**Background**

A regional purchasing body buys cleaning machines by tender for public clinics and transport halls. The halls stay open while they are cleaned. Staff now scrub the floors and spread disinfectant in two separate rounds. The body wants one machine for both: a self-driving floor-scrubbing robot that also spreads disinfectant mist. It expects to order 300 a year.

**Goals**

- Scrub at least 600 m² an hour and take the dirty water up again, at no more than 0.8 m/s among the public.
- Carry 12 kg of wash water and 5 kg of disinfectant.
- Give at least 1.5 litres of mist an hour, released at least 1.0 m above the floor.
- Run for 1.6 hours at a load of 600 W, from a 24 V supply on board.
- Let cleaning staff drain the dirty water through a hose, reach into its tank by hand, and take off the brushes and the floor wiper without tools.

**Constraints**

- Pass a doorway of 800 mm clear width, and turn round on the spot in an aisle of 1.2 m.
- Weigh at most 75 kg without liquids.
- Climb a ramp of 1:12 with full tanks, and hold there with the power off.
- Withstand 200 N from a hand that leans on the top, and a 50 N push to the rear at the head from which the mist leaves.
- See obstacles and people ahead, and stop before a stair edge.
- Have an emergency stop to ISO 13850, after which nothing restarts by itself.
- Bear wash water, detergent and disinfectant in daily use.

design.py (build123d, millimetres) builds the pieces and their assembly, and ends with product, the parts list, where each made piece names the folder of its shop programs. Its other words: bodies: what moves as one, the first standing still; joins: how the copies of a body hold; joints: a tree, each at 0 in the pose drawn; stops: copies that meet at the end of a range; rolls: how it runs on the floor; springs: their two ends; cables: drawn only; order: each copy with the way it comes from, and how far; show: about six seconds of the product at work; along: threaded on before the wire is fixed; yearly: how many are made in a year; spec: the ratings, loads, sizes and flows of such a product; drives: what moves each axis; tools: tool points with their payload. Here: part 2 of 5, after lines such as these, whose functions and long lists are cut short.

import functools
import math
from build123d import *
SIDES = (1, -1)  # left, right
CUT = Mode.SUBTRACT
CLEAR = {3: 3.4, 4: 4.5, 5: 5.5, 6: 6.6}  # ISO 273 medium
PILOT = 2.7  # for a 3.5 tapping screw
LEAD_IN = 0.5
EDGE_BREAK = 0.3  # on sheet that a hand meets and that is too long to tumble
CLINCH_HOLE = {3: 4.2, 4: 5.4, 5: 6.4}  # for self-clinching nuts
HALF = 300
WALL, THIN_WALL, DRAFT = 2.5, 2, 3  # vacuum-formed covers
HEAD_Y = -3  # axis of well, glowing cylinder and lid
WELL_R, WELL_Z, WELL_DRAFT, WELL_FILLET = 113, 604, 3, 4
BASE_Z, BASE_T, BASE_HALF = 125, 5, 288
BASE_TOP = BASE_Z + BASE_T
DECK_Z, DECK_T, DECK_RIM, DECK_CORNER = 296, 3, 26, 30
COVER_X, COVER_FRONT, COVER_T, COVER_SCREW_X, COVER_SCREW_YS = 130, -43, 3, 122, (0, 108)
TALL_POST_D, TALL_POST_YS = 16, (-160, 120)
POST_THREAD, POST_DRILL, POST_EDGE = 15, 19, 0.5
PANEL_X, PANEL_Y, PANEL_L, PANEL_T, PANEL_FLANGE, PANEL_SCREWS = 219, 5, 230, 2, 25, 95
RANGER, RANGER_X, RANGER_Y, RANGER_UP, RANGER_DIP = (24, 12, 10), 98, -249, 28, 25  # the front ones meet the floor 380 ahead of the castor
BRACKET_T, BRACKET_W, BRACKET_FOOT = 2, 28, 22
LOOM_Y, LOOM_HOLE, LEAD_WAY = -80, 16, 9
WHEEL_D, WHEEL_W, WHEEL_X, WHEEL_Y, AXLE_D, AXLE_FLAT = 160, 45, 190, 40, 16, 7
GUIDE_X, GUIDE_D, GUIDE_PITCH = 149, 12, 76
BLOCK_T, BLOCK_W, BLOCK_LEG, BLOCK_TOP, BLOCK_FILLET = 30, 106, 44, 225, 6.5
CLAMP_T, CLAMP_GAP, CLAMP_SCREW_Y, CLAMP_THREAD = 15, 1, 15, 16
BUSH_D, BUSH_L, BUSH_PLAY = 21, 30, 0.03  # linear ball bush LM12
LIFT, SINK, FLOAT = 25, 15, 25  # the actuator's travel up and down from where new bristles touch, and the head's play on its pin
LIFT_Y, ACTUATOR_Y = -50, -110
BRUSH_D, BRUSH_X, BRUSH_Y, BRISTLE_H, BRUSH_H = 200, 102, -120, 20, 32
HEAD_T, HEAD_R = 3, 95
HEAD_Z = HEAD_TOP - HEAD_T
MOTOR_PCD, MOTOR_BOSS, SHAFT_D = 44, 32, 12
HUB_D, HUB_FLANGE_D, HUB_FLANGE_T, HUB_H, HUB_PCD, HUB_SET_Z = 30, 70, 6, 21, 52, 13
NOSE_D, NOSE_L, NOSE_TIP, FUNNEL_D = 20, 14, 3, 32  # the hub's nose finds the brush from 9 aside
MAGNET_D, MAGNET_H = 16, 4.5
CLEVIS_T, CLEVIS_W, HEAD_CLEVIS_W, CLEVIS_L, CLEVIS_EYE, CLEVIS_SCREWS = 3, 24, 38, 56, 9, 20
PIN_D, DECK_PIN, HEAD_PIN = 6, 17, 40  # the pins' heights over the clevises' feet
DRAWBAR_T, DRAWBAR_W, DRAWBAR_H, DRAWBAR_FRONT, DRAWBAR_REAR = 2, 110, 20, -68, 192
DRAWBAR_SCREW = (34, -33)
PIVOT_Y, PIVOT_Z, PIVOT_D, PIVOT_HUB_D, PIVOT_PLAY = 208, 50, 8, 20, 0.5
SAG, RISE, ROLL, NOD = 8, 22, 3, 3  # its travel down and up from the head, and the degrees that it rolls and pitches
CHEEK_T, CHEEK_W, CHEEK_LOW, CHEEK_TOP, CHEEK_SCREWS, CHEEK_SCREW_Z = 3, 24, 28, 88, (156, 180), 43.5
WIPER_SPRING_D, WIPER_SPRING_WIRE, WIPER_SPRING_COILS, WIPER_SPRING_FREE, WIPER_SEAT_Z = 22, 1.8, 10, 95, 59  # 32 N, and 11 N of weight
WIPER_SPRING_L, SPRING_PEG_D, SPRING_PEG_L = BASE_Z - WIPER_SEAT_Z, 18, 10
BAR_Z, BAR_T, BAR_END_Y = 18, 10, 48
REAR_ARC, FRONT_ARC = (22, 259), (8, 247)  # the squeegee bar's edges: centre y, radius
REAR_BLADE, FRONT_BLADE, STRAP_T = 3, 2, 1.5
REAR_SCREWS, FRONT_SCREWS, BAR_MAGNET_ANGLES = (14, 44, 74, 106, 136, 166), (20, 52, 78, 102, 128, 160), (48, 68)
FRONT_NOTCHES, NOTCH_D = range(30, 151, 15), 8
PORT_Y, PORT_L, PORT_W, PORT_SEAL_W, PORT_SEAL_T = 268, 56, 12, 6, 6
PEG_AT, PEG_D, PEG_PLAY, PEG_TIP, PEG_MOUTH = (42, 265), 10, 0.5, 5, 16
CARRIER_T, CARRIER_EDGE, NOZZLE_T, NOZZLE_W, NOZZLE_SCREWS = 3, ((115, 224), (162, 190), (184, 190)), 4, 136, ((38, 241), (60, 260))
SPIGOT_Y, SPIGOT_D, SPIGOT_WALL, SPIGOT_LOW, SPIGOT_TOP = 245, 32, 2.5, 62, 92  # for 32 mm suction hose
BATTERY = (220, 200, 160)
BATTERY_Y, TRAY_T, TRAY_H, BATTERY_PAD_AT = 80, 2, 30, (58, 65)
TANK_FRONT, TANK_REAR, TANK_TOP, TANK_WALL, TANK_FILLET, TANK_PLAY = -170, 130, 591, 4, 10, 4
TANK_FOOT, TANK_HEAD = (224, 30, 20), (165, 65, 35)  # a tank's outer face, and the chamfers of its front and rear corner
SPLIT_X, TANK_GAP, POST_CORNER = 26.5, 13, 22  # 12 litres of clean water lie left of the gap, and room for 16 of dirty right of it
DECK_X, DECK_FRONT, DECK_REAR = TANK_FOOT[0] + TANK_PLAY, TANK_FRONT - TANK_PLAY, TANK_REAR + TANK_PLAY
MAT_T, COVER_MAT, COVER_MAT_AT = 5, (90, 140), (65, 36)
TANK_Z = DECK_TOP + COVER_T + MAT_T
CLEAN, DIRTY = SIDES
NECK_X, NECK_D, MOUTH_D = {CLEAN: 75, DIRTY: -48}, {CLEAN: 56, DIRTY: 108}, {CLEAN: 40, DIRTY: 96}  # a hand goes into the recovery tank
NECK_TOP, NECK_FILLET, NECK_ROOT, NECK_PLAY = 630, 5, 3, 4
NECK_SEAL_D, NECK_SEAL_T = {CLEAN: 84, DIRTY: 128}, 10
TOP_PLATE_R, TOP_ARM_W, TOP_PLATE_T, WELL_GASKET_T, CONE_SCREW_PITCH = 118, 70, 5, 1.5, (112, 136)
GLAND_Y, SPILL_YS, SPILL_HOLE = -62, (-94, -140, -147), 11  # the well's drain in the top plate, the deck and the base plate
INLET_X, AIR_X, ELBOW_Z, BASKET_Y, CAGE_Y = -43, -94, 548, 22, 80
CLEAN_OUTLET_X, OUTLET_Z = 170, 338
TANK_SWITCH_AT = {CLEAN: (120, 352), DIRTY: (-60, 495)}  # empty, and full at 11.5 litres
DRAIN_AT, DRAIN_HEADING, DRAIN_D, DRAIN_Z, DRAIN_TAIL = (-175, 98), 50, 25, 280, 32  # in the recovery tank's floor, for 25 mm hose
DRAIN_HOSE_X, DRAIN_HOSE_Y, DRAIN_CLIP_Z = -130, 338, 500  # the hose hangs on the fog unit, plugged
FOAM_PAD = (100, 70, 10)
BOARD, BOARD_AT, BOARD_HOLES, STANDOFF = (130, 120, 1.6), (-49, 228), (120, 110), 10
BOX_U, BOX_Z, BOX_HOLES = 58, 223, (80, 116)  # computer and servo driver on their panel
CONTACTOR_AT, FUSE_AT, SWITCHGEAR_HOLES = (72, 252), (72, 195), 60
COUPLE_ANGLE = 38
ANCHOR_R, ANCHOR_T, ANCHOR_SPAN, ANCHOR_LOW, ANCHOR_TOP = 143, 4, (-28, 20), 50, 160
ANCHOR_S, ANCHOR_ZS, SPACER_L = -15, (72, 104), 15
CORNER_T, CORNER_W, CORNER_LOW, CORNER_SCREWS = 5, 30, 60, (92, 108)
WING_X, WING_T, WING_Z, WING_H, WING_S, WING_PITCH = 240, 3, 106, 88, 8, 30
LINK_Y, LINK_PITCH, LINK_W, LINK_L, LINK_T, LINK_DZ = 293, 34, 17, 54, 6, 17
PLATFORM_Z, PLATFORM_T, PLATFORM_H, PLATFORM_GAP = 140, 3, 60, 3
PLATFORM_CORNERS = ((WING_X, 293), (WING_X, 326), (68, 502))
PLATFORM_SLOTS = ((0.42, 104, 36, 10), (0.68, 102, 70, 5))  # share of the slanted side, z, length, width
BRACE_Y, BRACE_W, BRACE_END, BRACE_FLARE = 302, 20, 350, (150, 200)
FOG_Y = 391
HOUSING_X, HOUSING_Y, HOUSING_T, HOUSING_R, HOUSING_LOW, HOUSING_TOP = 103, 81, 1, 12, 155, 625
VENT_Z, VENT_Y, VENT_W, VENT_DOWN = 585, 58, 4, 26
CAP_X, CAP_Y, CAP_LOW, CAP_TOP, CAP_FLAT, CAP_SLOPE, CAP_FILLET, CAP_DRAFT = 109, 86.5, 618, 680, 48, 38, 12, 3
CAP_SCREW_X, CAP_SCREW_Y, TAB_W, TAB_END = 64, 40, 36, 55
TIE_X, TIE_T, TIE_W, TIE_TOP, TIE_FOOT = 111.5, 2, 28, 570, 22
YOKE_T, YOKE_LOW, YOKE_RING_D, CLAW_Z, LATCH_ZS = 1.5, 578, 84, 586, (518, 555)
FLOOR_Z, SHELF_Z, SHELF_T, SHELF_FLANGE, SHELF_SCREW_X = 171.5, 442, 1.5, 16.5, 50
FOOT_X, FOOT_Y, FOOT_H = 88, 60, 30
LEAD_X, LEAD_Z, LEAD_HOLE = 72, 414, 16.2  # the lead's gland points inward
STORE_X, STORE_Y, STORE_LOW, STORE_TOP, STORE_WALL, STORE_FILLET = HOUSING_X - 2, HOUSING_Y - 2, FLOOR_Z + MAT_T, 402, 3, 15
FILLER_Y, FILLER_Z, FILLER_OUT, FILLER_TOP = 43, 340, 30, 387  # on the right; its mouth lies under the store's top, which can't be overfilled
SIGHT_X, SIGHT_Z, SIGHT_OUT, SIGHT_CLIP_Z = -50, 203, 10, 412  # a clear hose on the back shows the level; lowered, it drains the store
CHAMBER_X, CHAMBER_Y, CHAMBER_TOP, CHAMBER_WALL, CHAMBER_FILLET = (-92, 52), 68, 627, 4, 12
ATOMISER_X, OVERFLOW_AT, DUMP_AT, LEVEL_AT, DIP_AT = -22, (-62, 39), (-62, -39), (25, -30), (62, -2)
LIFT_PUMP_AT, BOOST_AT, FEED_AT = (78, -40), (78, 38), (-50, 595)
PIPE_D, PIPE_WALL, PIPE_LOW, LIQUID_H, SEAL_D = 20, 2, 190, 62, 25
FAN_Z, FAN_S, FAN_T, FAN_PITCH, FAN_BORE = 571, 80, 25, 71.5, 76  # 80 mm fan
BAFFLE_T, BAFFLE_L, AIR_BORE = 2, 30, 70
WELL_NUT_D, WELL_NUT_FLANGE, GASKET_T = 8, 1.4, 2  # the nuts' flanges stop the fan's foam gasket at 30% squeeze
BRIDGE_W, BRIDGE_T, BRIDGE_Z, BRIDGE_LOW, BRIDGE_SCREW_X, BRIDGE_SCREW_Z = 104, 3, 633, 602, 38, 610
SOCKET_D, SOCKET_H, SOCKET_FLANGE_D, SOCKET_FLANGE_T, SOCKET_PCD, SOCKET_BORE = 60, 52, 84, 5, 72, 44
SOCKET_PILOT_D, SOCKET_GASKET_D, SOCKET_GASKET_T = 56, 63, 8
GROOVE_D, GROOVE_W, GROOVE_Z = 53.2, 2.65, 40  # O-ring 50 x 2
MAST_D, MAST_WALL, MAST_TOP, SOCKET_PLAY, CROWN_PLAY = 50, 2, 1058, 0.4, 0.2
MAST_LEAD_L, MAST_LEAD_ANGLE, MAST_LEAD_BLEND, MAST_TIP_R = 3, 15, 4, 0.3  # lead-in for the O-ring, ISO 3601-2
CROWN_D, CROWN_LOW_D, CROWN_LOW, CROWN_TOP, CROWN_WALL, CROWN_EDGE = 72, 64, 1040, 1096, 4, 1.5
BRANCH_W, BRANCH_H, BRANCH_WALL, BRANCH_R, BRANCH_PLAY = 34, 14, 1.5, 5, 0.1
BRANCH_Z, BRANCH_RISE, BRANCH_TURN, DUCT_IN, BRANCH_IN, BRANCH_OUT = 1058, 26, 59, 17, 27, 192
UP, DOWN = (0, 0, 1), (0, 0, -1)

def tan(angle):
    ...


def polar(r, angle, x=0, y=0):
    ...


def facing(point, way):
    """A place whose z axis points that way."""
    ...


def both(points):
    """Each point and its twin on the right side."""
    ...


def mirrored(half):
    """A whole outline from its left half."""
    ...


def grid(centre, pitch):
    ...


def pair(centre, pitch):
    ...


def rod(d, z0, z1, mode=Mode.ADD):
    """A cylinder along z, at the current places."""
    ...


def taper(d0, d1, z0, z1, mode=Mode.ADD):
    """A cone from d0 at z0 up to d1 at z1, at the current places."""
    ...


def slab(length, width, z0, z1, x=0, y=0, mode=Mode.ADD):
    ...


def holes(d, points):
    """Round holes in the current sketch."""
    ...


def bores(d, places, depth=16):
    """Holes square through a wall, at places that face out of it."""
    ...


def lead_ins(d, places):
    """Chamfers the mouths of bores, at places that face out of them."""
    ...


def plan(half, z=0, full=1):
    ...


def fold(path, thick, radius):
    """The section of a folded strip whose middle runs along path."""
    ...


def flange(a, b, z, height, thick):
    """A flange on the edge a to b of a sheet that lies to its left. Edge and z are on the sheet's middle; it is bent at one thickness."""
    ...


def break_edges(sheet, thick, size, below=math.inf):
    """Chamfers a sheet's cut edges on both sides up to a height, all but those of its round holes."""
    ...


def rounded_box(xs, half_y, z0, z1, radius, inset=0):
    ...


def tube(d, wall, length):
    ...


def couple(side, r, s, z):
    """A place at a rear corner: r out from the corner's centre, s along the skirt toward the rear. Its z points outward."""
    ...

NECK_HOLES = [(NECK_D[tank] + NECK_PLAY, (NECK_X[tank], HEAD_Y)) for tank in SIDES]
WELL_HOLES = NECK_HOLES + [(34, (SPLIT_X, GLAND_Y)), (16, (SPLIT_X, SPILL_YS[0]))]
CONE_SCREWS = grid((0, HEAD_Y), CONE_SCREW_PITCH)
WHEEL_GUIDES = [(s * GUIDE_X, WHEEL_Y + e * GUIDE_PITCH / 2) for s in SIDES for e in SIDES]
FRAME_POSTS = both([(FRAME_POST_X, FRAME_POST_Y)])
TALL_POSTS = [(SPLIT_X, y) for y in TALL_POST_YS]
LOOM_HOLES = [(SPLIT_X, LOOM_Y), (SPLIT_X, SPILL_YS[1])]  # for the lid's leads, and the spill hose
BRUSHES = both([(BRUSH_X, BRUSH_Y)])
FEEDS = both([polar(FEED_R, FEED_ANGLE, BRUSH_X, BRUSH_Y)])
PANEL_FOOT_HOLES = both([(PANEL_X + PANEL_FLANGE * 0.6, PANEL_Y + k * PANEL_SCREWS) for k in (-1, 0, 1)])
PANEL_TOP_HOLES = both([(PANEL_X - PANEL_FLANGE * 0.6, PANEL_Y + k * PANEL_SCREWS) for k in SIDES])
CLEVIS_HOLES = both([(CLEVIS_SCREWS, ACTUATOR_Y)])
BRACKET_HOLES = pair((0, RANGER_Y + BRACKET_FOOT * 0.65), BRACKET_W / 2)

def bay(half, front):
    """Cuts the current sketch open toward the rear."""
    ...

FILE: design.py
RANGER_SEAT = Pos(0, RANGER_Y, BASE_TOP + BRACKET_T / 2) * Rot(90 + RANGER_DIP, 0, 0) * Pos(0, RANGER_UP, BRACKET_T / 2)


def make_sensor_bracket():
    """Leans a range sensor forward: it looks through the band at the floor ahead, under the lidar's plane."""
    low = BASE_TOP + BRACKET_T / 2
    top = polar(RANGER_UP + RANGER[1] / 2, 90 + RANGER_DIP, RANGER_Y, low)
    with BuildPart() as bracket:
        extrude(Plane.YZ * fold([(RANGER_Y + BRACKET_FOOT, low), (RANGER_Y, low), top], BRACKET_T, BRACKET_T), amount=BRACKET_W / 2, both=True)
        bores(CLEAR[4], [(*at, low) for at in BRACKET_HOLES], 2 * BRACKET_T)
    return bracket.part


BOARD_SCREWS = grid(BOARD_AT, BOARD_HOLES)
BOX_SCREWS = [p for s in SIDES for p in grid((s * BOX_U, BOX_Z), BOX_HOLES)]
SWITCHGEAR_SCREWS = pair(CONTACTOR_AT, SWITCHGEAR_HOLES) + pair(FUSE_AT, SWITCHGEAR_HOLES)


def make_side_panel():
    """Carries the electrics outboard of a wheel. One piece serves both sides."""
    low, top = BASE_TOP + PANEL_T / 2, DECK_Z - PANEL_T / 2
    with BuildPart() as panel:
        extrude(Plane.XZ * fold([(PANEL_FLANGE, low), (0, low), (0, top), (-PANEL_FLANGE, top)], PANEL_T, PANEL_T), amount=PANEL_L / 2, both=True)
        with BuildSketch(Plane.YZ):
            for d, points in ((3, BOARD_SCREWS), (CLINCH_HOLE[4], BOX_SCREWS + SWITCHGEAR_SCREWS)):
                with Locations(*points):
                    Circle(d / 2)
        extrude(amount=PANEL_T, both=True, mode=CUT)
        bores(CLEAR[5], [(x - PANEL_X, y - PANEL_Y, low) for x, y in PANEL_FOOT_HOLES if x > 0])
        bores(CLINCH_HOLE[5], [(x - PANEL_X, y - PANEL_Y, top) for x, y in PANEL_TOP_HOLES if x > 0])
    return panel.part


def make_battery_tray():
    """Stitch-welded to the base plate."""
    x, y = (size / 2 + 0.5 + TRAY_T / 2 for size in BATTERY[:2])
    with BuildPart() as tray:
        slab(2 * x - 3 * TRAY_T, 2 * y - 3 * TRAY_T, 0, TRAY_T)
        for s in SIDES:
            flange((s * x, s * (6 - y)), (s * x, s * (y - 6)), TRAY_T / 2, TRAY_H, TRAY_T)
            flange((s * (x - 6), s * y), (s * (6 - x), s * y), TRAY_T / 2, TRAY_H, TRAY_T)
    return tray.part


def make_controller_board():
    with BuildPart() as board:
        with BuildSketch():
            Rectangle(*BOARD[:2])
            holes(3.2, grid((0, 0), BOARD_HOLES))
        extrude(amount=BOARD[2])
    return board.part


# ---------------------------------------------------------------- cleaning head

MOTOR_SCREWS = [polar(MOTOR_PCD / 2, a, *at) for at in BRUSHES for a in (0, 90, 180, 270)]
YOKE_SCREWS = both([(CLAMP_SCREW_Y, LIFT_Y)])
BAR_TOP, DRAWBAR_Z = BAR_Z + BAR_T, HEAD_Z - DRAWBAR_T


def make_brush_deck(edge=EDGE_BREAK):
    with BuildPart() as deck:
        with BuildSketch():
            with Locations((0, BRUSH_Y + HEAD_R / 4)):
                Rectangle(2 * BRUSH_X, 1.5 * HEAD_R)
            with Locations(*BRUSHES):
                Circle(HEAD_R)
            holes(MOTOR_BOSS + 0.4, BRUSHES)
            holes(CLEAR[5], MOTOR_SCREWS + CLEVIS_HOLES + both([DRAWBAR_SCREW]))
            holes(CLEAR[6], YOKE_SCREWS)
            holes(10, FEEDS)  # M10 x 1
        extrude(amount=HEAD_T)
        break_edges(deck, HEAD_T, edge)
    return deck.part


HUB_MAGNETS = [polar(HUB_PCD / 2, a) for a in (60, 180, 300)]


def make_brush_hub():
    """Its nose centres the brush; then a twist drops the brush onto the three pot magnets, which hold it and drive it as pegs."""
    with BuildPart() as hub:
        rod(HUB_FLANGE_D, 0, HUB_FLANGE_T)
        rod(HUB_D, 0, HUB_H)
        rims = hub.edges().filter_by(GeomType.CIRCLE).group_by(Axis.Z)
        chamfer(rims[-1] + rims[0], POST_EDGE)
        rod(NOSE_D, NOSE_TIP - NOSE_L, 0)
        taper(NOSE_D - 2 * NOSE_TIP, NOSE_D, -NOSE_L, NOSE_TIP - NOSE_L)
        rod(SHAFT_D, -NOSE_L, HUB_H, CUT)
        lead_ins(SHAFT_D, [(0, 0, HUB_H)])
        with Locations(*HUB_MAGNETS):
            rod(4, 0, HUB_FLANGE_T, CUT)
        with Locations(facing((0, 0, HUB_SET_Z), (1, 0, 0))):
            rod(6, 0, HUB_D / 2, CUT)  # set screw on the shaft's flat, with thread locker
    return hub.part


def clevis(width, pin_z, play):
    y, top = (width + CLEVIS_T) / 2, pin_z + CLEVIS_EYE
    with BuildPart() as fork:
        extrude(Plane.YZ * fold([(-y, top), (-y, CLEVIS_T / 2), (y, CLEVIS_T / 2), (y, top)], CLEVIS_T, CLEVIS_T), amount=CLEVIS_L / 2, both=True)
        chamfer(fork.edges().filter_by(Axis.Y).group_by(Axis.Z)[-1], 6)
        with BuildSketch(Plane.XZ):
            with Locations((0, pin_z - play / 2)):
                if play:
                    SlotOverall(PIN_D + play, PIN_D + 0.6, rotation=90)
                else:
                    Circle(PIN_D / 2 + 0.1)
        extrude(amount=width, both=True, mode=CUT)
        bores(CLINCH_HOLE[5], both([(CLEVIS_SCREWS, 0, 0)]))
    return fork.part


def make_deck_clevis():
    return clevis(CLEVIS_W, DECK_PIN, 0)


def make_head_clevis():
    """Its slots let the head lie on the floor with its own weight, and ride over a step."""
    return clevis(HEAD_CLEVIS_W, HEAD_PIN, FLOAT)


CHEEK_HOLES = [facing((s * DRAWBAR_W / 2, y, CHEEK_SCREW_Z), (s, 0, 0)) for s in SIDES for y in CHEEK_SCREWS]


def make_drawbar():
    x = (DRAWBAR_W - DRAWBAR_T) / 2
    with BuildPart() as bar:
        with BuildSketch() as web:
            with Locations((0, (DRAWBAR_FRONT + DRAWBAR_REAR) / 2)):
                Rectangle(2 * x - 3 * DRAWBAR_T, DRAWBAR_REAR - DRAWBAR_FRONT)
            fillet(web.vertices().group_by(Axis.Y)[0], 5)
            holes(CLEAR[6], YOKE_SCREWS)
            holes(CLEAR[5], both([DRAWBAR_SCREW]))
        extrude(amount=DRAWBAR_T)
        ends = (DRAWBAR_FRONT + 8, DRAWBAR_REAR)
        for s in SIDES:
            flange((s * x, ends[::s][0]), (s * x, ends[::s][1]), DRAWBAR_T / 2, DRAWBAR_T / 2 - DRAWBAR_H, DRAWBAR_T)
        bores(CLEAR[5], [Pos(0, 0, -DRAWBAR_Z) * place for place in CHEEK_HOLES], 3 * DRAWBAR_T)
    return bar.part


def make_drawbar_cheek():
    """Its slot tows the squeegee, and picks it up once the brushes have left the floor. Its x runs to the rear, its y up."""
    with BuildPart() as cheek:
        with BuildSketch():
            with Locations((PIVOT_Y, (CHEEK_LOW + CHEEK_TOP) / 2)):
                RectangleRounded(CHEEK_W, CHEEK_TOP - CHEEK_LOW, 2)
            with Locations((CHEEK_SCREWS[0] - 10, CHEEK_SCREW_Z)):
                RectangleRounded(PIVOT_Y - CHEEK_SCREWS[0] + 10, DRAWBAR_H, 4, align=(Align.MIN, Align.CENTER))
            with Locations((PIVOT_Y, PIVOT_Z + (RISE - SAG) / 2)):
                SlotOverall(SAG + RISE + PIVOT_D, PIVOT_D + PIVOT_PLAY, rotation=90, mode=CUT)
            holes(CLEAR[5], [(y, CHEEK_SCREW_Z) for y in CHEEK_SCREWS])
        extrude(amount=CHEEK_T)
    return cheek.part


def on_arc(arc, angle, out, z=BAR_Z + BAR_T / 2):
    """A place on the bar's rear or front edge, so far off it, facing away from the bar."""
    way = 1 if arc is REAR_ARC else -1
    return facing((*polar(arc[1] + way * out, angle, 0, arc[0]), z), (*polar(way, angle), 0))


BAR_THREAD, BAR_DRILL = 10, 12
PEGS = both([PEG_AT])
BAR_MAGNETS = both([polar((REAR_ARC[1] + FRONT_ARC[1]) / 2, a, 0, (REAR_ARC[0] + FRONT_ARC[0]) / 2) for a in BAR_MAGNET_ANGLES])
CARRIER_Z = BAR_TOP + MAGNET_H


def make_squeegee_bar():
    """Hangs on four pot magnets. With the head raised, a pull at one end drops it, and it slides out under the skirt with its blades."""
    with BuildPart() as bar:
        with BuildSketch():
            with Locations((0, REAR_ARC[0])):
                Circle(REAR_ARC[1])
            holes(2 * FRONT_ARC[1], [(0, FRONT_ARC[0])])
            with Locations((0, BAR_END_Y)):
                Rectangle(2 * HALF, 2 * HALF, align=(Align.CENTER, Align.MAX), mode=CUT)
            with Locations((0, PORT_Y)):
                SlotOverall(PORT_L, PORT_W, mode=CUT)
            holes(PEG_D + PEG_PLAY, PEGS)
            holes(4, BAR_MAGNETS)
        extrude(amount=BAR_T)
        with Locations(*PEGS):
            taper(PEG_D + PEG_PLAY, PEG_MOUTH, BAR_T - (PEG_MOUTH - PEG_D - PEG_PLAY) / 2, BAR_T, CUT)
        with Locations(*[on_arc(arc, a, 0, BAR_T / 2) for arc, angles in ((REAR_ARC, REAR_SCREWS), (FRONT_ARC, FRONT_SCREWS)) for a in angles]):
            rod(4, -BAR_THREAD, 1, CUT)
            rod(3.3, -BAR_DRILL, 1, CUT)
    return bar.part


def arc_start(arc):
    return math.degrees(math.asin((BAR_END_Y - arc[0]) / arc[1]))


def arc_strip(arc, out, thick, low, angles, notches=(), edge=0):
    """A blade or its clamping strap, bent along one edge of the bar."""
    way, start = 1 if arc is REAR_ARC else -1, arc_start(arc)
    with BuildPart() as strip:
        with BuildSketch(Plane((0, arc[0], 0), x_dir=(*polar(1, start), 0), z_dir=(*polar(1, start - 90), 0))):
            with Locations((arc[1] + way * (out + thick / 2), (low + BAR_TOP) / 2)):
                Rectangle(thick, BAR_TOP - low)
        revolve(axis=Axis((0, arc[0], 0), UP), revolution_arc=180 - 2 * start)
        break_edges(strip, thick, edge)
        bores(CLEAR[4], [on_arc(arc, a, out) for a in angles])
        if notches:
            bores(NOTCH_D, [on_arc(arc, a, out, 0) for a in notches])
    return strip.part


def make_rear_blade():
    return arc_strip(REAR_ARC, 0, REAR_BLADE, 0, REAR_SCREWS)


def make_front_blade():
    """Notched, to let the water in."""
    return arc_strip(FRONT_ARC, 0, FRONT_BLADE, 0, FRONT_SCREWS, FRONT_NOTCHES)


def make_rear_blade_strap():
    return arc_strip(REAR_ARC, REAR_BLADE, STRAP_T, BAR_Z, REAR_SCREWS, edge=EDGE_BREAK)


def make_front_blade_strap():
    return arc_strip(FRONT_ARC, FRONT_BLADE, STRAP_T, BAR_Z, FRONT_SCREWS, edge=EDGE_BREAK)


def make_squeegee_carrier(edge=EDGE_BREAK):
    """Ferritic stainless steel, which the bar's magnets hold on to. Its horns bring the spring's force to the middle of the blades."""
    with BuildPart() as carrier:
        with BuildSketch():
            Polygon(*mirrored([*CARRIER_EDGE, (CARRIER_EDGE[-1][0], HALF)]), align=None)
            with Locations((0, REAR_ARC[0])):
                Circle(REAR_ARC[1] - 1, mode=Mode.INTERSECT)
            with Locations((0, PORT_Y)):
                SlotOverall(PORT_L, PORT_W, mode=CUT)
            holes(PEG_D + PEG_PLAY, PEGS)
            holes(4, both(NOZZLE_SCREWS))
        extrude(amount=CARRIER_T)
        break_edges(carrier, CARRIER_T, edge)
    return carrier.part


def make_port_seal():
    """Squeezed to the magnets' height."""
    with BuildPart() as seal:
        with BuildSketch():
            SlotOverall(PORT_L + 2 * PORT_SEAL_W, PORT_W + 2 * PORT_SEAL_W)
            SlotOverall(PORT_L, PORT_W, mode=CUT)
        extrude(amount=PORT_SEAL_T)
    return seal.part


NOZZLE_Z = CARRIER_Z + CARRIER_T
PIVOT = Location(Plane((0, PIVOT_Y, PIVOT_Z), x_dir=UP, z_dir=(1, 0, 0)))


def make_suction_nozzle():
    """Turns on the pin between the cheeks. Its lugs end its pitch on the cheeks' rear edges; its pegs find the bar and tow it."""
    top, wall_y, hub = NOZZLE_Z + NOZZLE_T, CARRIER_EDGE[0][1], DRAWBAR_W / 2 - PIVOT_PLAY
    web, reach, lug_h = DRAWBAR_W - 14, wall_y + NOZZLE_T - PIVOT_Y, PIVOT_Z - NOZZLE_Z
    lug_y = PIVOT_Y + CHEEK_W / 2 + lug_h * tan(NOD) + 0.05
    with BuildPart() as nozzle:
        with BuildSketch(Plane.XY.offset(NOZZLE_Z)):
            with Locations((0, wall_y)):
                Rectangle(NOZZLE_W, HALF, align=(Align.CENTER, Align.MIN))
            with Locations((0, REAR_ARC[0])):
                Circle(REAR_ARC[1] - 1, mode=Mode.INTERSECT)
            holes(CLEAR[4], both(NOZZLE_SCREWS))
        extrude(amount=NOZZLE_T)
        with Locations(PIVOT):
            rod(PIVOT_D + 6, -hub, hub)
            for s in SIDES:
                rod(PIVOT_HUB_D, s * hub, s * (hub - 8))
        slab(web, NOZZLE_T, NOZZLE_Z, PIVOT_Z, y=wall_y + NOZZLE_T / 2)
        slab(web, reach, PIVOT_Z - NOZZLE_T / 2, PIVOT_Z + NOZZLE_T / 2, y=PIVOT_Y + reach / 2)
        for k in (-1, 0, 1):  # ribs
            slab(NOZZLE_T, reach, top, PIVOT_Z + 7, x=k * (web - NOZZLE_T) / 2, y=PIVOT_Y + reach / 2)
        for s in SIDES:
            slab(18, 7, NOZZLE_Z, PIVOT_Z + lug_h, x=s * (DRAWBAR_W / 2 - 3), y=lug_y + 3.5)
        with Locations((0, PIVOT_Y)):
            taper(8, WIPER_SPRING_D + 2, PIVOT_Z + 1, WIPER_SEAT_Z - 3)
            rod(WIPER_SPRING_D + 2, WIPER_SEAT_Z - 3, WIPER_SEAT_Z)
            taper(SPRING_PEG_D, SPRING_PEG_D - 3, WIPER_SEAT_Z, WIPER_SEAT_Z + SPRING_PEG_L)
            rod(SPRING_PEG_D - 8, WIPER_SEAT_Z, WIPER_SEAT_Z + SPRING_PEG_L, CUT)
        with Locations(*PEGS):
            rod(PEG_D, BAR_Z + PEG_TIP, NOZZLE_Z)
            taper(PEG_D - 6, PEG_D, BAR_Z, BAR_Z + PEG_TIP)
        for wall, mode in ((SPIGOT_WALL, Mode.ADD), (0, CUT)):
            bore = SPIGOT_D - 2 * (SPIGOT_WALL - wall)
            with BuildSketch(Plane.XY.offset(top)):
                with Locations((0, PORT_Y)):
                    Ellipse(PORT_L / 2 + wall, PORT_W / 2 + 1.4 * wall)
            with BuildSketch(Plane.XY.offset(SPIGOT_LOW)):
                with Locations((0, SPIGOT_Y)):
                    Ellipse(bore / 2, bore / 2)
            loft(mode=mode)
            with Locations((0, SPIGOT_Y)):
                rod(bore, SPIGOT_LOW, SPIGOT_TOP, mode)
        with BuildSketch(Plane.XY.offset(NOZZLE_Z)):
            with Locations((0, PORT_Y)):
                Ellipse(PORT_L / 2, PORT_W / 2)
        extrude(amount=NOZZLE_T, mode=CUT)
        bores(PIVOT_D + PIVOT_PLAY, [PIVOT], DRAWBAR_W)
    return nozzle.part


def make_squeegee_spring():
    return tube(WIPER_SPRING_D, WIPER_SPRING_WIRE, WIPER_SPRING_L)


# ---------------------------------------------------------------- water tanks

def tank_section(tank, z, inset):
    """The outer corners clear the cone, the inner ones the tall posts."""
    share = (z - TANK_Z) / (TANK_TOP - TANK_Z)
    out, front, rear = (a + (b - a) * share for a, b in zip(TANK_FOOT, TANK_HEAD))
    inner = tank * SPLIT_X + TANK_GAP / 2
    corners = [(inner, TANK_FRONT + POST_CORNER), (inner + POST_CORNER, TANK_FRONT), (out - front, TANK_FRONT), (out, TANK_FRONT + front),
               (out, TANK_REAR - rear), (out - rear, TANK_REAR), (inner + POST_CORNER, TANK_REAR), (inner, TANK_REAR - POST_CORNER)]
    with BuildSketch(Plane.XY.offset(z)) as section:
        Polygon(*[(tank * x, y) for x, y in corners][::tank], align=None)
        if inset:
            offset(amount=-inset, kind=Kind.INTERSECTION)
    return section.sketch


@functools.cache
def tank_body(tank, inset):
    top, neck = TANK_TOP - inset, NECK_D[tank] - 2 * inset
    with BuildPart() as body:
        loft([tank_section(tank, z, inset) for z in (TANK_Z + inset, top)], ruled=True)
        fillet(body.edges(), TANK_FILLET - inset)
        with Locations((NECK_X[tank], HEAD_Y)):
            rod(neck, top - 10, NECK_TOP - inset)
        rims = [e for e in body.edges().filter_by(GeomType.CIRCLE) if abs(e.radius - neck / 2) < 0.01]
        fillet([e for e in rims if e.center().Z < NECK_TOP - 10], NECK_ROOT + inset)
        fillet(body.faces().sort_by(Axis.Z)[-1].edges(), NECK_FILLET - inset)
    return body.part


def on_rear(x, z):
    return Location(Plane((x, TANK_REAR, z), x_dir=DOWN, z_dir=(0, 1, 0)))


MOUTHS = {tank: Pos(NECK_X[tank], HEAD_Y, NECK_TOP) for tank in SIDES}
SWITCH_PORTS = {tank: Location(Plane((x, TANK_FRONT, z), x_dir=(1, 0, 0), z_dir=(0, -1, 0))) for tank, (x, z) in TANK_SWITCH_AT.items()}
DRAIN = Location(Plane((*DRAIN_AT, TANK_Z), x_dir=(*polar(1, DRAIN_HEADING), 0), z_dir=DOWN))
CLEAN_PORTS = [(MOUTH_D[CLEAN], MOUTHS[CLEAN]), (SEAL_D, SWITCH_PORTS[CLEAN]), (12, on_rear(CLEAN_OUTLET_X, OUTLET_Z))]
RECOVERY_PORTS = [(MOUTH_D[DIRTY], MOUTHS[DIRTY]), (SEAL_D, SWITCH_PORTS[DIRTY]), (DRAIN_D + 5, DRAIN), *[(SPIGOT_D, on_rear(x, ELBOW_Z)) for x in (INLET_X, AIR_X)]]


def vessel(outside, inside, ports):
    with BuildPart() as shell:
        add(outside)
        add(inside, mode=CUT)
        for d, place in ports:
            bores(d, [place], 12)
    return shell.part


def make_clean_tank():
    return vessel(tank_body(CLEAN, 0), tank_body(CLEAN, TANK_WALL), CLEAN_PORTS)


def make_recovery_tank():
    return vessel(tank_body(DIRTY, 0), tank_body(DIRTY, TANK_WALL), RECOVERY_PORTS)


def make_top_plate():
    """Holds the tanks down, carries the cone by the whole floor of its well, and drains what is spilt there."""
    with BuildPart() as plate:
        with BuildSketch():
            with Locations((0, HEAD_Y)):
                Circle(TOP_PLATE_R)
            with Locations((SPLIT_X, sum(TALL_POST_YS) / 2)):
                RectangleRounded(TOP_ARM_W, TALL_POST_YS[1] - TALL_POST_YS[0] + 24, 20)
            for d, at in NECK_HOLES + [(20, (SPLIT_X, GLAND_Y)), (10, (SPLIT_X, SPILL_YS[0]))]:  # M20 x 1.5, M10 x 1
                holes(d, [at])
            holes(CLEAR[6], TALL_POSTS)
            holes(CLINCH_HOLE[5], CONE_SCREWS)
        extrude(amount=TOP_PLATE_T)
    return plate.part


def make_well_gasket():
    """Squeezed by a fifth between the top plate and the cone."""
    with BuildPart() as gasket:
        with BuildSketch():
            with Locations((0, HEAD_Y)):
                Circle(WELL_R)
            for d, at in WELL_HOLES:
                holes(d, [at])
            holes(CLEAR[5], CONE_SCREWS)
        extrude(amount=WELL_GASKET_T)
    return gasket.part


def neck_seal(tank):
    """Hugs the neck, and is squeezed to 7 between the tank and the top plate."""
    return tube(NECK_SEAL_D[tank], (NECK_SEAL_D[tank] - NECK_D[tank]) / 2, NECK_SEAL_T)


def make_clean_neck_seal():
    return neck_seal(CLEAN)


def make_recovery_neck_seal():
    return neck_seal(DIRTY)


def make_tank_mat():
    x, front, rear = DECK_X - 5, DECK_FRONT + 5, DECK_REAR - 5
    with BuildPart() as mat:
        with BuildSketch():
            Polygon(*mirrored([(x - DECK_CORNER, front), (x, front + DECK_CORNER), (x, rear)]), align=None)
            bay(COVER_X + 2, COVER_FRONT - 14)
            with Locations((DRAIN_AT[0], 0)):  # the floor sags toward the drain
                bay(DECK_X / 2, DRAIN_AT[1] - 32)
            with Locations((SPLIT_X, front)):  # tall post and spill hose
                RectangleRounded(24, 2 * (SPILL_YS[1] + 13 - front), 5, mode=CUT)
            holes(13, WHEEL_GUIDES + FRAME_POSTS + PANEL_TOP_HOLES + CLEVIS_HOLES)
            holes(LOOM_HOLE + 6, LOOM_HOLES[:1])
        extrude(amount=COVER_T + MAT_T)
    return mat.part


def make_cover_mat():
    with BuildPart() as mat:
        with BuildSketch():
            RectangleRounded(*COVER_MAT, 10)
        extrude(amount=MAT_T)
    return mat.part


def make_foam_pad():
    """Squeezed to 7: it holds the battery down."""
    return tube(FOAM_PAD[0], (FOAM_PAD[0] - FOAM_PAD[1]) / 2, FOAM_PAD[2])


# ---------------------------------------------------------------- coupling and platform

def make_corner_bracket():
    """Inside the skirt. Its x points outward."""
    r, top = ANCHOR_R - SPACER_L - CORNER_T / 2, BASE_Z - CORNER_T / 2
    with BuildPart() as bracket:
        extrude(Plane.XZ * fold([(r, CORNER_LOW), (r, top), (CORNER_SCREWS[0] - 10, top)], CORNER_T, CORNER_T + 1), amount=CORNER_W / 2, both=True)
        bores(CLEAR[5], [(x, 0, top) for x in CORNER_SCREWS])
        bores(CLEAR[6], [facing((r, 0, z), (1, 0, 0)) for z in ANCHOR_ZS])
    return bracket.part


WING_ZS = [WING_Z + k * WING_PITCH for k in (-1, 0, 1)]


def make_anchor_plate():
    """Its x is the height, its y runs along the skirt."""
    with BuildPart() as plate:
        with BuildSketch():
            with Locations(((ANCHOR_LOW + ANCHOR_TOP) / 2, -sum(ANCHOR_SPAN) / 2)):
                RectangleRounded(ANCHOR_TOP - ANCHOR_LOW, ANCHOR_SPAN[1] - ANCHOR_SPAN[0], 2)
            holes(CLEAR[6], [(z, -ANCHOR_S) for z in ANCHOR_ZS])
            holes(4, [(z, -WING_S) for z in WING_ZS])
        extrude(amount=ANCHOR_T / 2, both=True)
    return plate.part


def make_coupling_plate():
    r = ANCHOR_R + ANCHOR_T + WING_T / 2
    start = couple(1, r, WING_S - 10, 0).position
    knee = (WING_X, start.Y + (start.X - WING_X) / tan(COUPLE_ANGLE))
    with BuildPart() as plate:
        extrude(fold([(start.X, start.Y), knee, (WING_X, LINK_Y - 2)], WING_T, WING_T), amount=WING_H / 2, both=True)
        bores(CLEAR[4], [couple(1, r, WING_S, z - WING_Z) for z in WING_ZS], 6)
        bores(CLINCH_HOLE[5], [facing((WING_X, LINK_Y - LINK_PITCH / 2, s * LINK_DZ), (1, 0, 0)) for s in SIDES], 6)
    return plate.part


def make_coupling_link():
    with BuildPart() as link:
        with BuildSketch():
            SlotOverall(LINK_L, LINK_W)
            holes(CLEAR[5], pair((0, 0), LINK_PITCH))
        extrude(amount=LINK_T)
    return link.part


FEET = grid((0, 0), (2 * FOOT_X, 2 * FOOT_Y))
TIE_SCREW_X = TIE_X + TIE_FOOT * 0.6
LINK_SCREWS = [facing((s * WING_X, LINK_Y + e * LINK_PITCH / 2, WING_Z + k * LINK_DZ), (s, 0, 0)) for e in SIDES for s in SIDES for k in SIDES]


def make_platform(edge=EDGE_BREAK):
    corners = mirrored(PLATFORM_CORNERS)
    middle, front = PLATFORM_Z - PLATFORM_T / 2, 255
    with BuildPart() as platform:
        with BuildSketch(Plane.XY.offset(PLATFORM_Z - PLATFORM_T)):
            Polygon((WING_X, front), *corners[1:-1], (-WING_X, front), align=None)
            offset(amount=-1.5 * PLATFORM_T, kind=Kind.INTERSECTION)
            add(plan(HALF + PLATFORM_GAP), mode=CUT)
            holes(CLEAR[6], [(x, FOG_Y + y) for x, y in FEET])
            holes(CLINCH_HOLE[5], both([(TIE_SCREW_X, FOG_Y)]))
        extrude(amount=PLATFORM_T)
        for a, b in zip(corners, corners[1:]):
            a, b = Vector(a), Vector(b)
            gap = (b - a).normalized() * PLATFORM_T
            flange(tuple(a + gap)[:2], tuple(b - gap)[:2], middle, PLATFORM_T / 2 - PLATFORM_H, PLATFORM_T)
        bores(CLINCH_HOLE[5], LINK_SCREWS[:4], 6)
        for s in SIDES:
            a, b = (Vector(s * x, y) for x, y in PLATFORM_CORNERS[1:])
            for share, z, length, width in PLATFORM_SLOTS:
                with BuildSketch(Plane(a + (b - a) * share + Vector(0, 0, z), x_dir=b - a, z_dir=(b - a).cross(Vector(UP)))):
                    SlotOverall(length, width)
                extrude(amount=PLATFORM_T, both=True, mode=CUT)
        break_edges(platform, PLATFORM_T, edge, below=PLATFORM_Z - 2 * PLATFORM_T)  # its folded sides; the top's cut edge faces the chassis
    return platform.part


def make_platform_brace(edge=EDGE_BREAK):
    """Welded across inside the platform: it closes the corners that carry the coupling"""
    ends = [(HALF, BRACE_Y), (HALF, BRACE_END), (BRACE_FLARE[1], BRACE_END), (BRACE_FLARE[0], BRACE_Y + BRACE_W)]
    with BuildPart() as brace:
        with BuildSketch():
            Polygon(*mirrored(PLATFORM_CORNERS), align=None)
            offset(amount=-PLATFORM_T / 2, kind=Kind.INTERSECTION)
            Polygon(*mirrored(ends), align=None, mode=Mode.INTERSECT)
        extrude(amount=PLATFORM_T)
        break_edges(brace, PLATFORM_T, edge)
    return brace.part


# ---------------------------------------------------------------- fog unit

def shoulder(x, out=0):
    """The height of the cap's sloping shoulder at x, or of a face that lies so far outside it."""
    return CAP_TOP + out / math.cos(math.radians(CAP_SLOPE)) - (x - CAP_FLAT) * tan(CAP_SLOPE)


CAP_SCREWS = [facing((s * CAP_SCREW_X, e * CAP_SCREW_Y, shoulder(CAP_SCREW_X)), (s * tan(CAP_SLOPE), 0, 1)) for e in (-1, 1) for s in SIDES]
SHELF_SCREW_DOWN = 10.5
SHELF_SCREWS = [facing((s * SHELF_SCREW_X, e * HOUSING_Y, z - SHELF_SCREW_DOWN), (0, e, 0)) for e in (-1, 1) for z in (FLOOR_Z, SHELF_Z) for s in SIDES]
BRIDGE_SCREWS = [facing((s * BRIDGE_SCREW_X, e * HOUSING_Y, BRIDGE_SCREW_Z), (0, e, 0)) for e in (-1, 1) for s in SIDES]
FILLER = Location(Plane((-STORE_X, FILLER_Y, FILLER_Z), x_dir=UP, z_dir=(-1, 0, 0)))
SIGHT = Location(Plane((SIGHT_X, STORE_Y, SIGHT_Z), x_dir=UP, z_dir=(0, 1, 0)))
DRAIN_CLIP = Location(Plane((-HOUSING_X, DRAIN_HOSE_Y - FOG_Y, DRAIN_CLIP_Z), x_dir=UP, z_dir=(-1, 0, 0)))
TURNED = Rot(0, 0, 180)

def housing_half(openings, edge):
    """Drawn as the front one. The straps cover the seams, and the slots let the fan's air in."""
    x, y, under = HOUSING_X - HOUSING_T / 2, HOUSING_Y - HOUSING_T / 2, -WALL - HOUSING_T / 2
    with BuildPart() as shell:
        extrude(Plane.XY.offset(HOUSING_LOW) * fold([(-x, -0.5), (-x, -y), (x, -y), (x, -0.5)], HOUSING_T, HOUSING_R), amount=HOUSING_TOP - HOUSING_LOW, dir=UP)
        for s in SIDES:  # tabs for the cap's screws
            tab = fold([(s * x, HOUSING_TOP - 1), (s * x, shoulder(x, under)), (s * TAB_END, shoulder(TAB_END, under))], HOUSING_T, HOUSING_T)
            extrude(Plane.XZ.offset(CAP_SCREW_Y) * tab, amount=TAB_W / 2, both=True)
        slab(3 * HOUSING_X, 2 * VENT_Y, VENT_Z - VENT_W / 2, VENT_Z + VENT_W / 2, mode=CUT)
        slab(3 * HOUSING_X, VENT_W, VENT_Z - VENT_DOWN, VENT_Z, y=VENT_W / 2 - VENT_Y, mode=CUT)
        bores(PILOT, CAP_SCREWS[:2])
        bores(4, SHELF_SCREWS[:4] + BRIDGE_SCREWS[:2])
        for d, place in openings:
            bores(d, [place])
        break_edges(shell, HOUSING_T, edge, below=VENT_Z + VENT_W)  # lower edge, seams and slots; the cap covers the rest
    return shell.part


def make_housing_shell(edge=EDGE_BREAK):
    return housing_half([(LEAD_HOLE, facing((LEAD_X, -HOUSING_Y, LEAD_Z), (0, 1, 0))), (PILOT, DRAIN_CLIP)], edge)


def make_rear_housing_shell(edge=EDGE_BREAK):
    """Open for the store's filler and sight hose"""
    return housing_half([(SPIGOT_D + 12, TURNED * FILLER), (20, TURNED * SIGHT)], edge)


def make_mast_bridge():
    """Screwed across the housing's top: it takes the mast's loads off the fog chamber"""
    y, top = HOUSING_Y - HOUSING_T - BRIDGE_T / 2, BRIDGE_Z + BRIDGE_T / 2
    with BuildPart() as bridge:
        extrude(Plane.YZ * fold([(-y, BRIDGE_LOW), (-y, top), (y, top), (y, BRIDGE_LOW)], BRIDGE_T, BRIDGE_T), amount=BRIDGE_W / 2, both=True)
        bores(SOCKET_PILOT_D + 0.4, [(0, 0, top)])
        bores(CLINCH_HOLE[4], [(*at, top) for at in SOCKET_SCREWS])
        bores(PILOT, BRIDGE_SCREWS)
    return bridge.part


def cap_body(inset, low=CAP_LOW):
    def wall(half, z):
        return half - inset - (z - CAP_LOW) * tan(CAP_DRAFT)

    with BuildPart() as body:
        with BuildSketch(Plane.XZ):
            Polygon((-wall(CAP_X, low), low), (wall(CAP_X, low), low), (wall(CAP_X, CAP_TOP), CAP_TOP - inset), (-wall(CAP_X, CAP_TOP), CAP_TOP - inset), align=None)
            Polygon((-2 * CAP_X, shoulder(2 * CAP_X, -inset)), (2 * CAP_X, shoulder(2 * CAP_X, -inset)), (0, shoulder(0, -inset)), align=None, mode=Mode.INTERSECT)
        extrude(amount=2 * CAP_Y, both=True)
        with BuildSketch(Plane.YZ):
            Polygon((-wall(CAP_Y, low), low), (wall(CAP_Y, low), low), (wall(CAP_Y, CAP_TOP + 1), CAP_TOP + 1), (-wall(CAP_Y, CAP_TOP + 1), CAP_TOP + 1), align=None)
        extrude(amount=2 * CAP_X, both=True, mode=Mode.INTERSECT)
        fillet([e for e in body.edges() if e.center().Z > low + 1], CAP_FILLET - inset)
    return body.part


def make_fog_cap():
    with BuildPart() as cap:
        add(cap_body(0))
        add(cap_body(WALL, CAP_LOW - 5), mode=CUT)
        rod(SOCKET_D + 1, CAP_LOW, CAP_TOP, CUT)
        bores(4, CAP_SCREWS)
    return cap.part


def make_yoke_strap(edge=EDGE_BREAK):
    """Lies over the cap, round the mast. A latch pulls each end down."""
    out = YOKE_T / 2
    half = [(TIE_X, YOKE_LOW), (TIE_X, shoulder(TIE_X, out)), (CAP_FLAT + out * tan(CAP_SLOPE / 2), CAP_TOP + out)]
    with BuildPart() as strap:
        extrude(Plane.XZ * fold(mirrored(half), YOKE_T, YOKE_T), amount=TIE_W / 2, both=True)
        rod(YOKE_RING_D, CAP_TOP, CAP_TOP + YOKE_T)
        rod(SOCKET_D + 2, CAP_TOP, CAP_TOP + YOKE_T, CUT)
        slab(3 * TIE_X, 16, CLAW_Z, CLAW_Z + 8, mode=CUT)
        break_edges(strap, YOKE_T, edge)
    return strap.part


def make_tie_strap(edge=EDGE_BREAK):
    low = PLATFORM_Z + TIE_T / 2
    with BuildPart() as strap:
        extrude(Plane.XZ * fold([(TIE_X + TIE_FOOT, low), (TIE_X, low), (TIE_X, TIE_TOP)], TIE_T, TIE_T), amount=TIE_W / 2, both=True)
        bores(CLEAR[5], [(TIE_SCREW_X, 0, low)])
        bores(CLEAR[4], [facing((TIE_X, 0, z), (1, 0, 0)) for z in LATCH_ZS])
        break_edges(strap, TIE_T, edge)
    return strap.part


SHELF_UNIT_PITCH = 44
SHELF_UNIT_HOLES = [(x, y + s * SHELF_UNIT_PITCH / 2) for x, y in (LIFT_PUMP_AT, BOOST_AT) for s in SIDES]


def make_fog_shelf():
    """The housing's floor, and the shelf under the fog chamber"""
    y = HOUSING_Y - HOUSING_T - SHELF_T / 2
    with BuildPart() as shelf:
        with BuildSketch():
            RectangleRounded(2 * HOUSING_X - 4, 2 * y - 3 * SHELF_T, HOUSING_R)
            holes(CLEAR[6], FEET)
            holes(12.5, [(ATOMISER_X, 0)])
            holes(SEAL_D + 7, [OVERFLOW_AT, DUMP_AT])
            with Locations((LIFT_PUMP_AT[0] - 2, -1)):  # for leads and the dip hose
                RectangleRounded(40, 18, 5, mode=CUT)
            holes(CLINCH_HOLE[3], SHELF_UNIT_HOLES)
        extrude(amount=-SHELF_T)
        for s in SIDES:
            flange((s * (FOOT_X - 14), s * y), (s * (14 - FOOT_X), s * y), -SHELF_T / 2, SHELF_T / 2 - SHELF_FLANGE, SHELF_T)
        bores(PILOT, [facing((s * SHELF_SCREW_X, 0, -SHELF_SCREW_DOWN), (0, 1, 0)) for s in SIDES], 2 * HOUSING_Y)
    return shelf.part


def store_body(inset):
    return rounded_box((-STORE_X, STORE_X), STORE_Y, STORE_LOW, STORE_TOP, STORE_FILLET, inset)


STORE_PORTS = [(d, facing((*at, STORE_TOP), UP)) for d, at in ((SEAL_D, OVERFLOW_AT), (9, DUMP_AT), (SEAL_D, LEVEL_AT), (8, DIP_AT))] + [(SPIGOT_D, FILLER), (10, SIGHT)]


def make_fog_store():
    """Five litres to its mark, and room for what drains back from the chamber. It breathes round the dip hose and the dump valve's tail"""
    return vessel(store_body(0), store_body(STORE_WALL), STORE_PORTS)


def make_store_mat():
    """Lifts the store over the screws of the feet"""
    with BuildPart() as mat:
        with BuildSketch():
            RectangleRounded(2 * STORE_X - 4, 2 * STORE_Y - 10, 6)
            holes(12, FEET)
        extrude(amount=MAT_T)
    return mat.part


def chamber_body(inset):
    return rounded_box(CHAMBER_X, CHAMBER_Y, SHELF_Z, CHAMBER_TOP, CHAMBER_FILLET, inset)


FAN_SCREWS = grid((0, FAN_Z), (FAN_PITCH, FAN_PITCH))
SOCKET_SCREWS = [polar(SOCKET_PCD / 2, a) for a in (45, 135, 225, 315)]
CHAMBER_PORTS = [
    (SOCKET_BORE, facing((0, 0, CHAMBER_TOP), UP)),
    *[(WELL_NUT_D, facing((CHAMBER_X[1], *at), (1, 0, 0))) for at in FAN_SCREWS],
    (10, facing((CHAMBER_X[1], *FEED_AT), (1, 0, 0))),
    *[(d, facing((*at, SHELF_Z), DOWN)) for d, at in ((12.5, (ATOMISER_X, 0)), (SEAL_D, OVERFLOW_AT), (SEAL_D, DUMP_AT))],
]


def make_fog_chamber():
    """Where the discs break the liquid into mist"""
    return vessel(chamber_body(0), chamber_body(CHAMBER_WALL), CHAMBER_PORTS + [(AIR_BORE, facing((CHAMBER_X[1], 0, FAN_Z), (1, 0, 0)))])


PIPE_L = SHELF_Z + CHAMBER_WALL + LIQUID_H - PIPE_LOW


def make_overflow_pipe():
    """Its top fixes the depth over the discs; its foot dips into the store as a trap"""
    return tube(PIPE_D, PIPE_WALL, PIPE_L)


def make_baffle():
    """Turns the fan's air down onto the liquid, and keeps splashes off the fan"""
    with BuildPart() as baffle:
        with BuildSketch():
            RectangleRounded(FAN_S, FAN_S, 4)
            holes(CLEAR[4], grid((0, 0), (FAN_PITCH, FAN_PITCH)))
        extrude(amount=BAFFLE_T)
        rod(AIR_BORE - 1, -BAFFLE_L, 0)
        rod(AIR_BORE - 1 - 2 * BAFFLE_T, BAFFLE_T - BAFFLE_L, BAFFLE_T, CUT)
        slab(FAN_S, FAN_S, -BAFFLE_L, -CHAMBER_WALL - 2, y=-FAN_S / 2 - 12, mode=CUT)
    return baffle.part


def make_fan_gasket():
    return tube(FAN_S, (FAN_S - AIR_BORE) / 2, GASKET_T)


def make_socket_gasket():
    """Laid on the chamber, sticky side up; the socket squeezes it to 6."""
    return tube(SOCKET_GASKET_D, (SOCKET_GASKET_D - SOCKET_BORE) / 2, SOCKET_GASKET_T)


def make_mast_socket():
    with BuildPart() as socket:
        rod(SOCKET_FLANGE_D, 0, SOCKET_FLANGE_T)
        rod(SOCKET_D, 0, SOCKET_H)
        rod(SOCKET_PILOT_D, -BRIDGE_T, 0)
        rod(SOCKET_BORE, -BRIDGE_T, SOCKET_H, CUT)
        rod(MAST_D + SOCKET_PLAY, 0, SOCKET_H, CUT)
        chamfer(socket.edges().filter_by(GeomType.CIRCLE).group_by(Axis.Z)[-1], 1)
        rod(GROOVE_D, GROOVE_Z, GROOVE_Z + GROOVE_W, CUT)
        bores(CLEAR[4], SOCKET_SCREWS)
    return socket.part


SOCKET_Z = MAST_LOW = BRIDGE_Z + BRIDGE_T
MAST_L, MAST_TIP_D = MAST_TOP - MAST_LOW, MAST_D - 2 * MAST_LEAD_L * tan(MAST_LEAD_ANGLE)


def make_mast():
    """Its foot is tapered and rounded, and goes through the socket's O-ring with silicone grease."""
    bore, tip, knee = MAST_D / 2 - MAST_WALL, (MAST_TIP_D / 2, 0), (MAST_D / 2, MAST_LEAD_L)
    with BuildPart() as mast:
        with BuildSketch(Plane.XZ) as section:
            Polygon((bore, 0), tip, knee, (MAST_D / 2, MAST_L), (bore, MAST_L), align=None)
            for corner, r in ((tip, MAST_TIP_R), (knee, MAST_LEAD_BLEND)):
                fillet(section.vertices().sort_by_distance(corner)[0], r)
        revolve()
    return mast.part


BRANCHES = [Pos(0, 0, BRANCH_Z) * Rot(0, 0, BRANCH_TURN + 90 * k) * Rot(0, 90 - BRANCH_RISE, 0) for k in range(4)]


def duct_section(grow):
    with BuildSketch() as section:
        RectangleRounded(BRANCH_H + 2 * grow, BRANCH_W + 2 * grow, BRANCH_R + grow)
    return section.sketch


def duct(grow, start, end):
    with BuildPart() as bar:
        extrude(Plane.XY.offset(start) * duct_section(grow), amount=end - start)
    return bar.part


def make_branch_hub():
    with BuildPart() as hub:
        with BuildSketch(Plane.XZ):
            Polygon((0, CROWN_LOW), (CROWN_LOW_D / 2, CROWN_LOW), (CROWN_D / 2, MAST_TOP), (CROWN_D / 2, CROWN_TOP), (0, CROWN_TOP), align=None)
        revolve()
        chamfer(hub.faces().sort_by(Axis.Z)[-1].edges(), CROWN_EDGE)
        rod(MAST_D + CROWN_PLAY, CROWN_LOW, MAST_TOP, CUT)
        rod(MAST_D - 2 * MAST_WALL, CROWN_LOW, CROWN_TOP - CROWN_WALL, CUT)
        lead_ins(MAST_D + CROWN_PLAY, [facing((0, 0, CROWN_LOW), DOWN)])
        with Locations(*BRANCHES):
            add(duct(BRANCH_PLAY, BRANCH_IN, CROWN_D), mode=CUT)
            add(duct(-BRANCH_WALL, DUCT_IN, BRANCH_IN + 1), mode=CUT)
    return hub.part


def make_branch():
    with BuildPart() as branch:
        add(duct(0, BRANCH_IN, BRANCH_OUT))
        add(duct(-BRANCH_WALL, BRANCH_IN, BRANCH_OUT), mode=CUT)
    return branch.part

# ---------------------------------------------------------------- bought units, to their catalogue sizes

def ends_rounded(part, radius):
    fillet(part.edges().filter_by(GeomType.CIRCLE).group_by(SortBy.RADIUS)[-1], radius)


def hexagon(across, z0, z1, mode=Mode.ADD):
    with BuildSketch(Plane.XY.offset(z0)) as outline:
        RegularPolygon(across / 2, 6, major_radius=False)
    extrude(outline.sketch, amount=z1 - z0, dir=UP, mode=mode)


AXLE_IN = GUIDE_X - BLOCK_T / 2 - WHEEL_X  # the hub motor's z runs outward from the wheel's middle


def make_hub_motor_stator():
    """Axle, windings, encoder and brake. The lead leaves through the axle."""
    with BuildPart() as stator:
        rod(AXLE_D - 0.03, AXLE_IN, 0)
        chamfer(stator.edges().sort_by(Axis.Z)[0], LEAD_IN)
        slab(AXLE_D, AXLE_D, AXLE_IN, AXLE_IN + BLOCK_T, y=-AXLE_FLAT - AXLE_D / 2, mode=CUT)
        rod(20, AXLE_IN + BLOCK_T, WHEEL_W / 2 - 3)
        rod(104, -13, 13)
        rod(8, AXLE_IN, AXLE_IN + 10, CUT)
    return stator.part


def make_hub_motor_rotor():
    with BuildPart() as rotor:
        rod(128, -WHEEL_W / 2 + 1, WHEEL_W / 2 - 1)
        ends_rounded(rotor, 1)
        rod(42, -WHEEL_W / 2 - 1, WHEEL_W / 2)
        rod(105, -14, 14, CUT)
        rod(20.1, -WHEEL_W, WHEEL_W / 2 - 2.5, CUT)
        with PolarLocations(58, 6):
            rod(6, -WHEEL_W / 2, WHEEL_W / 2)
    return rotor.part


def make_tyre():
    with BuildPart() as tyre:
        rod(WHEEL_D, -WHEEL_W / 2, WHEEL_W / 2)
        ends_rounded(tyre, 6)
        rod(128, -WHEEL_W, WHEEL_W, CUT)
    return tyre.part


def make_castor_head(head, cup, sheet, stem, **_):
    with BuildPart() as part:
        rod(head, -cup, 0)
        fillet(part.edges().sort_by(Axis.Z)[-1], cup / 2)
        rod(12, -cup - sheet - 2.4, 0)
        rod(17, -cup - sheet - 2.4, -cup - sheet - 0.4)
        rod(10, 0, stem)
    return part.part


def make_castor_fork(d, h, trail, head, cup, sheet, hub, axle, **_):
    top, axis = -cup - 0.2, facing((0, trail, d / 2 - h), (1, 0, 0))
    with BuildPart() as fork:
        rod(head, top - sheet, top)
        slab(hub + 2 * sheet, 0.7 * head, top - sheet, top)
        with BuildSketch(*[Plane.YZ.offset(s * (hub + sheet) / 2) for s in SIDES]):
            with Locations((0, top - sheet / 2)):
                Rectangle(0.7 * head, sheet)
            with Locations((trail, d / 2 - h)):
                Circle(1.3 * axle)
            make_hull()
        extrude(amount=sheet / 2, both=True)
        with Locations(axis):
            Cylinder(axle / 2, hub)
            for s in SIDES:
                rod(1.7 * axle, s * hub / 2, s * (hub / 2 + sheet + 0.4 * axle))
        rod(12.2, top - sheet, 0, CUT)
    return fork.part


def make_castor_wheel(d, w, h, trail, hub, axle, **_):
    with BuildPart() as wheel:
        with Locations(facing((0, trail, d / 2 - h), (1, 0, 0))):
            Cylinder(d / 2, w)
            ends_rounded(wheel, w / 5)
            Cylinder(0.37 * d, w, mode=CUT)
            Cylinder(0.37 * d, w / 2)
            Cylinder(1.15 * axle, hub - 0.4)
            Cylinder(axle / 2 + 0.1, hub, mode=CUT)
    return wheel.part


def make_bush():
    with BuildPart() as bush:
        rod(BUSH_D, -BUSH_L, 0)
        chamfer(bush.edges().filter_by(GeomType.CIRCLE), 0.4)
        rod(GUIDE_D + 0.04, -BUSH_L, 0, CUT)
        for z in (-BUSH_L, -0.6):  # the end seals lie a little inside the sleeve
            rod(17.4, z, z + 0.6, CUT)
    return bush.part


def make_clinch_nut(d):
    across, high = {3: (6.3, 1.5), 4: (7.9, 2), 5: (8.7, 2)}[d]
    with BuildPart() as nut:
        rod(across, 0, high)
        rod(CLINCH_HOLE[d], -0.9, 0)
        rod(d, -0.9, high, CUT)
    return nut.part
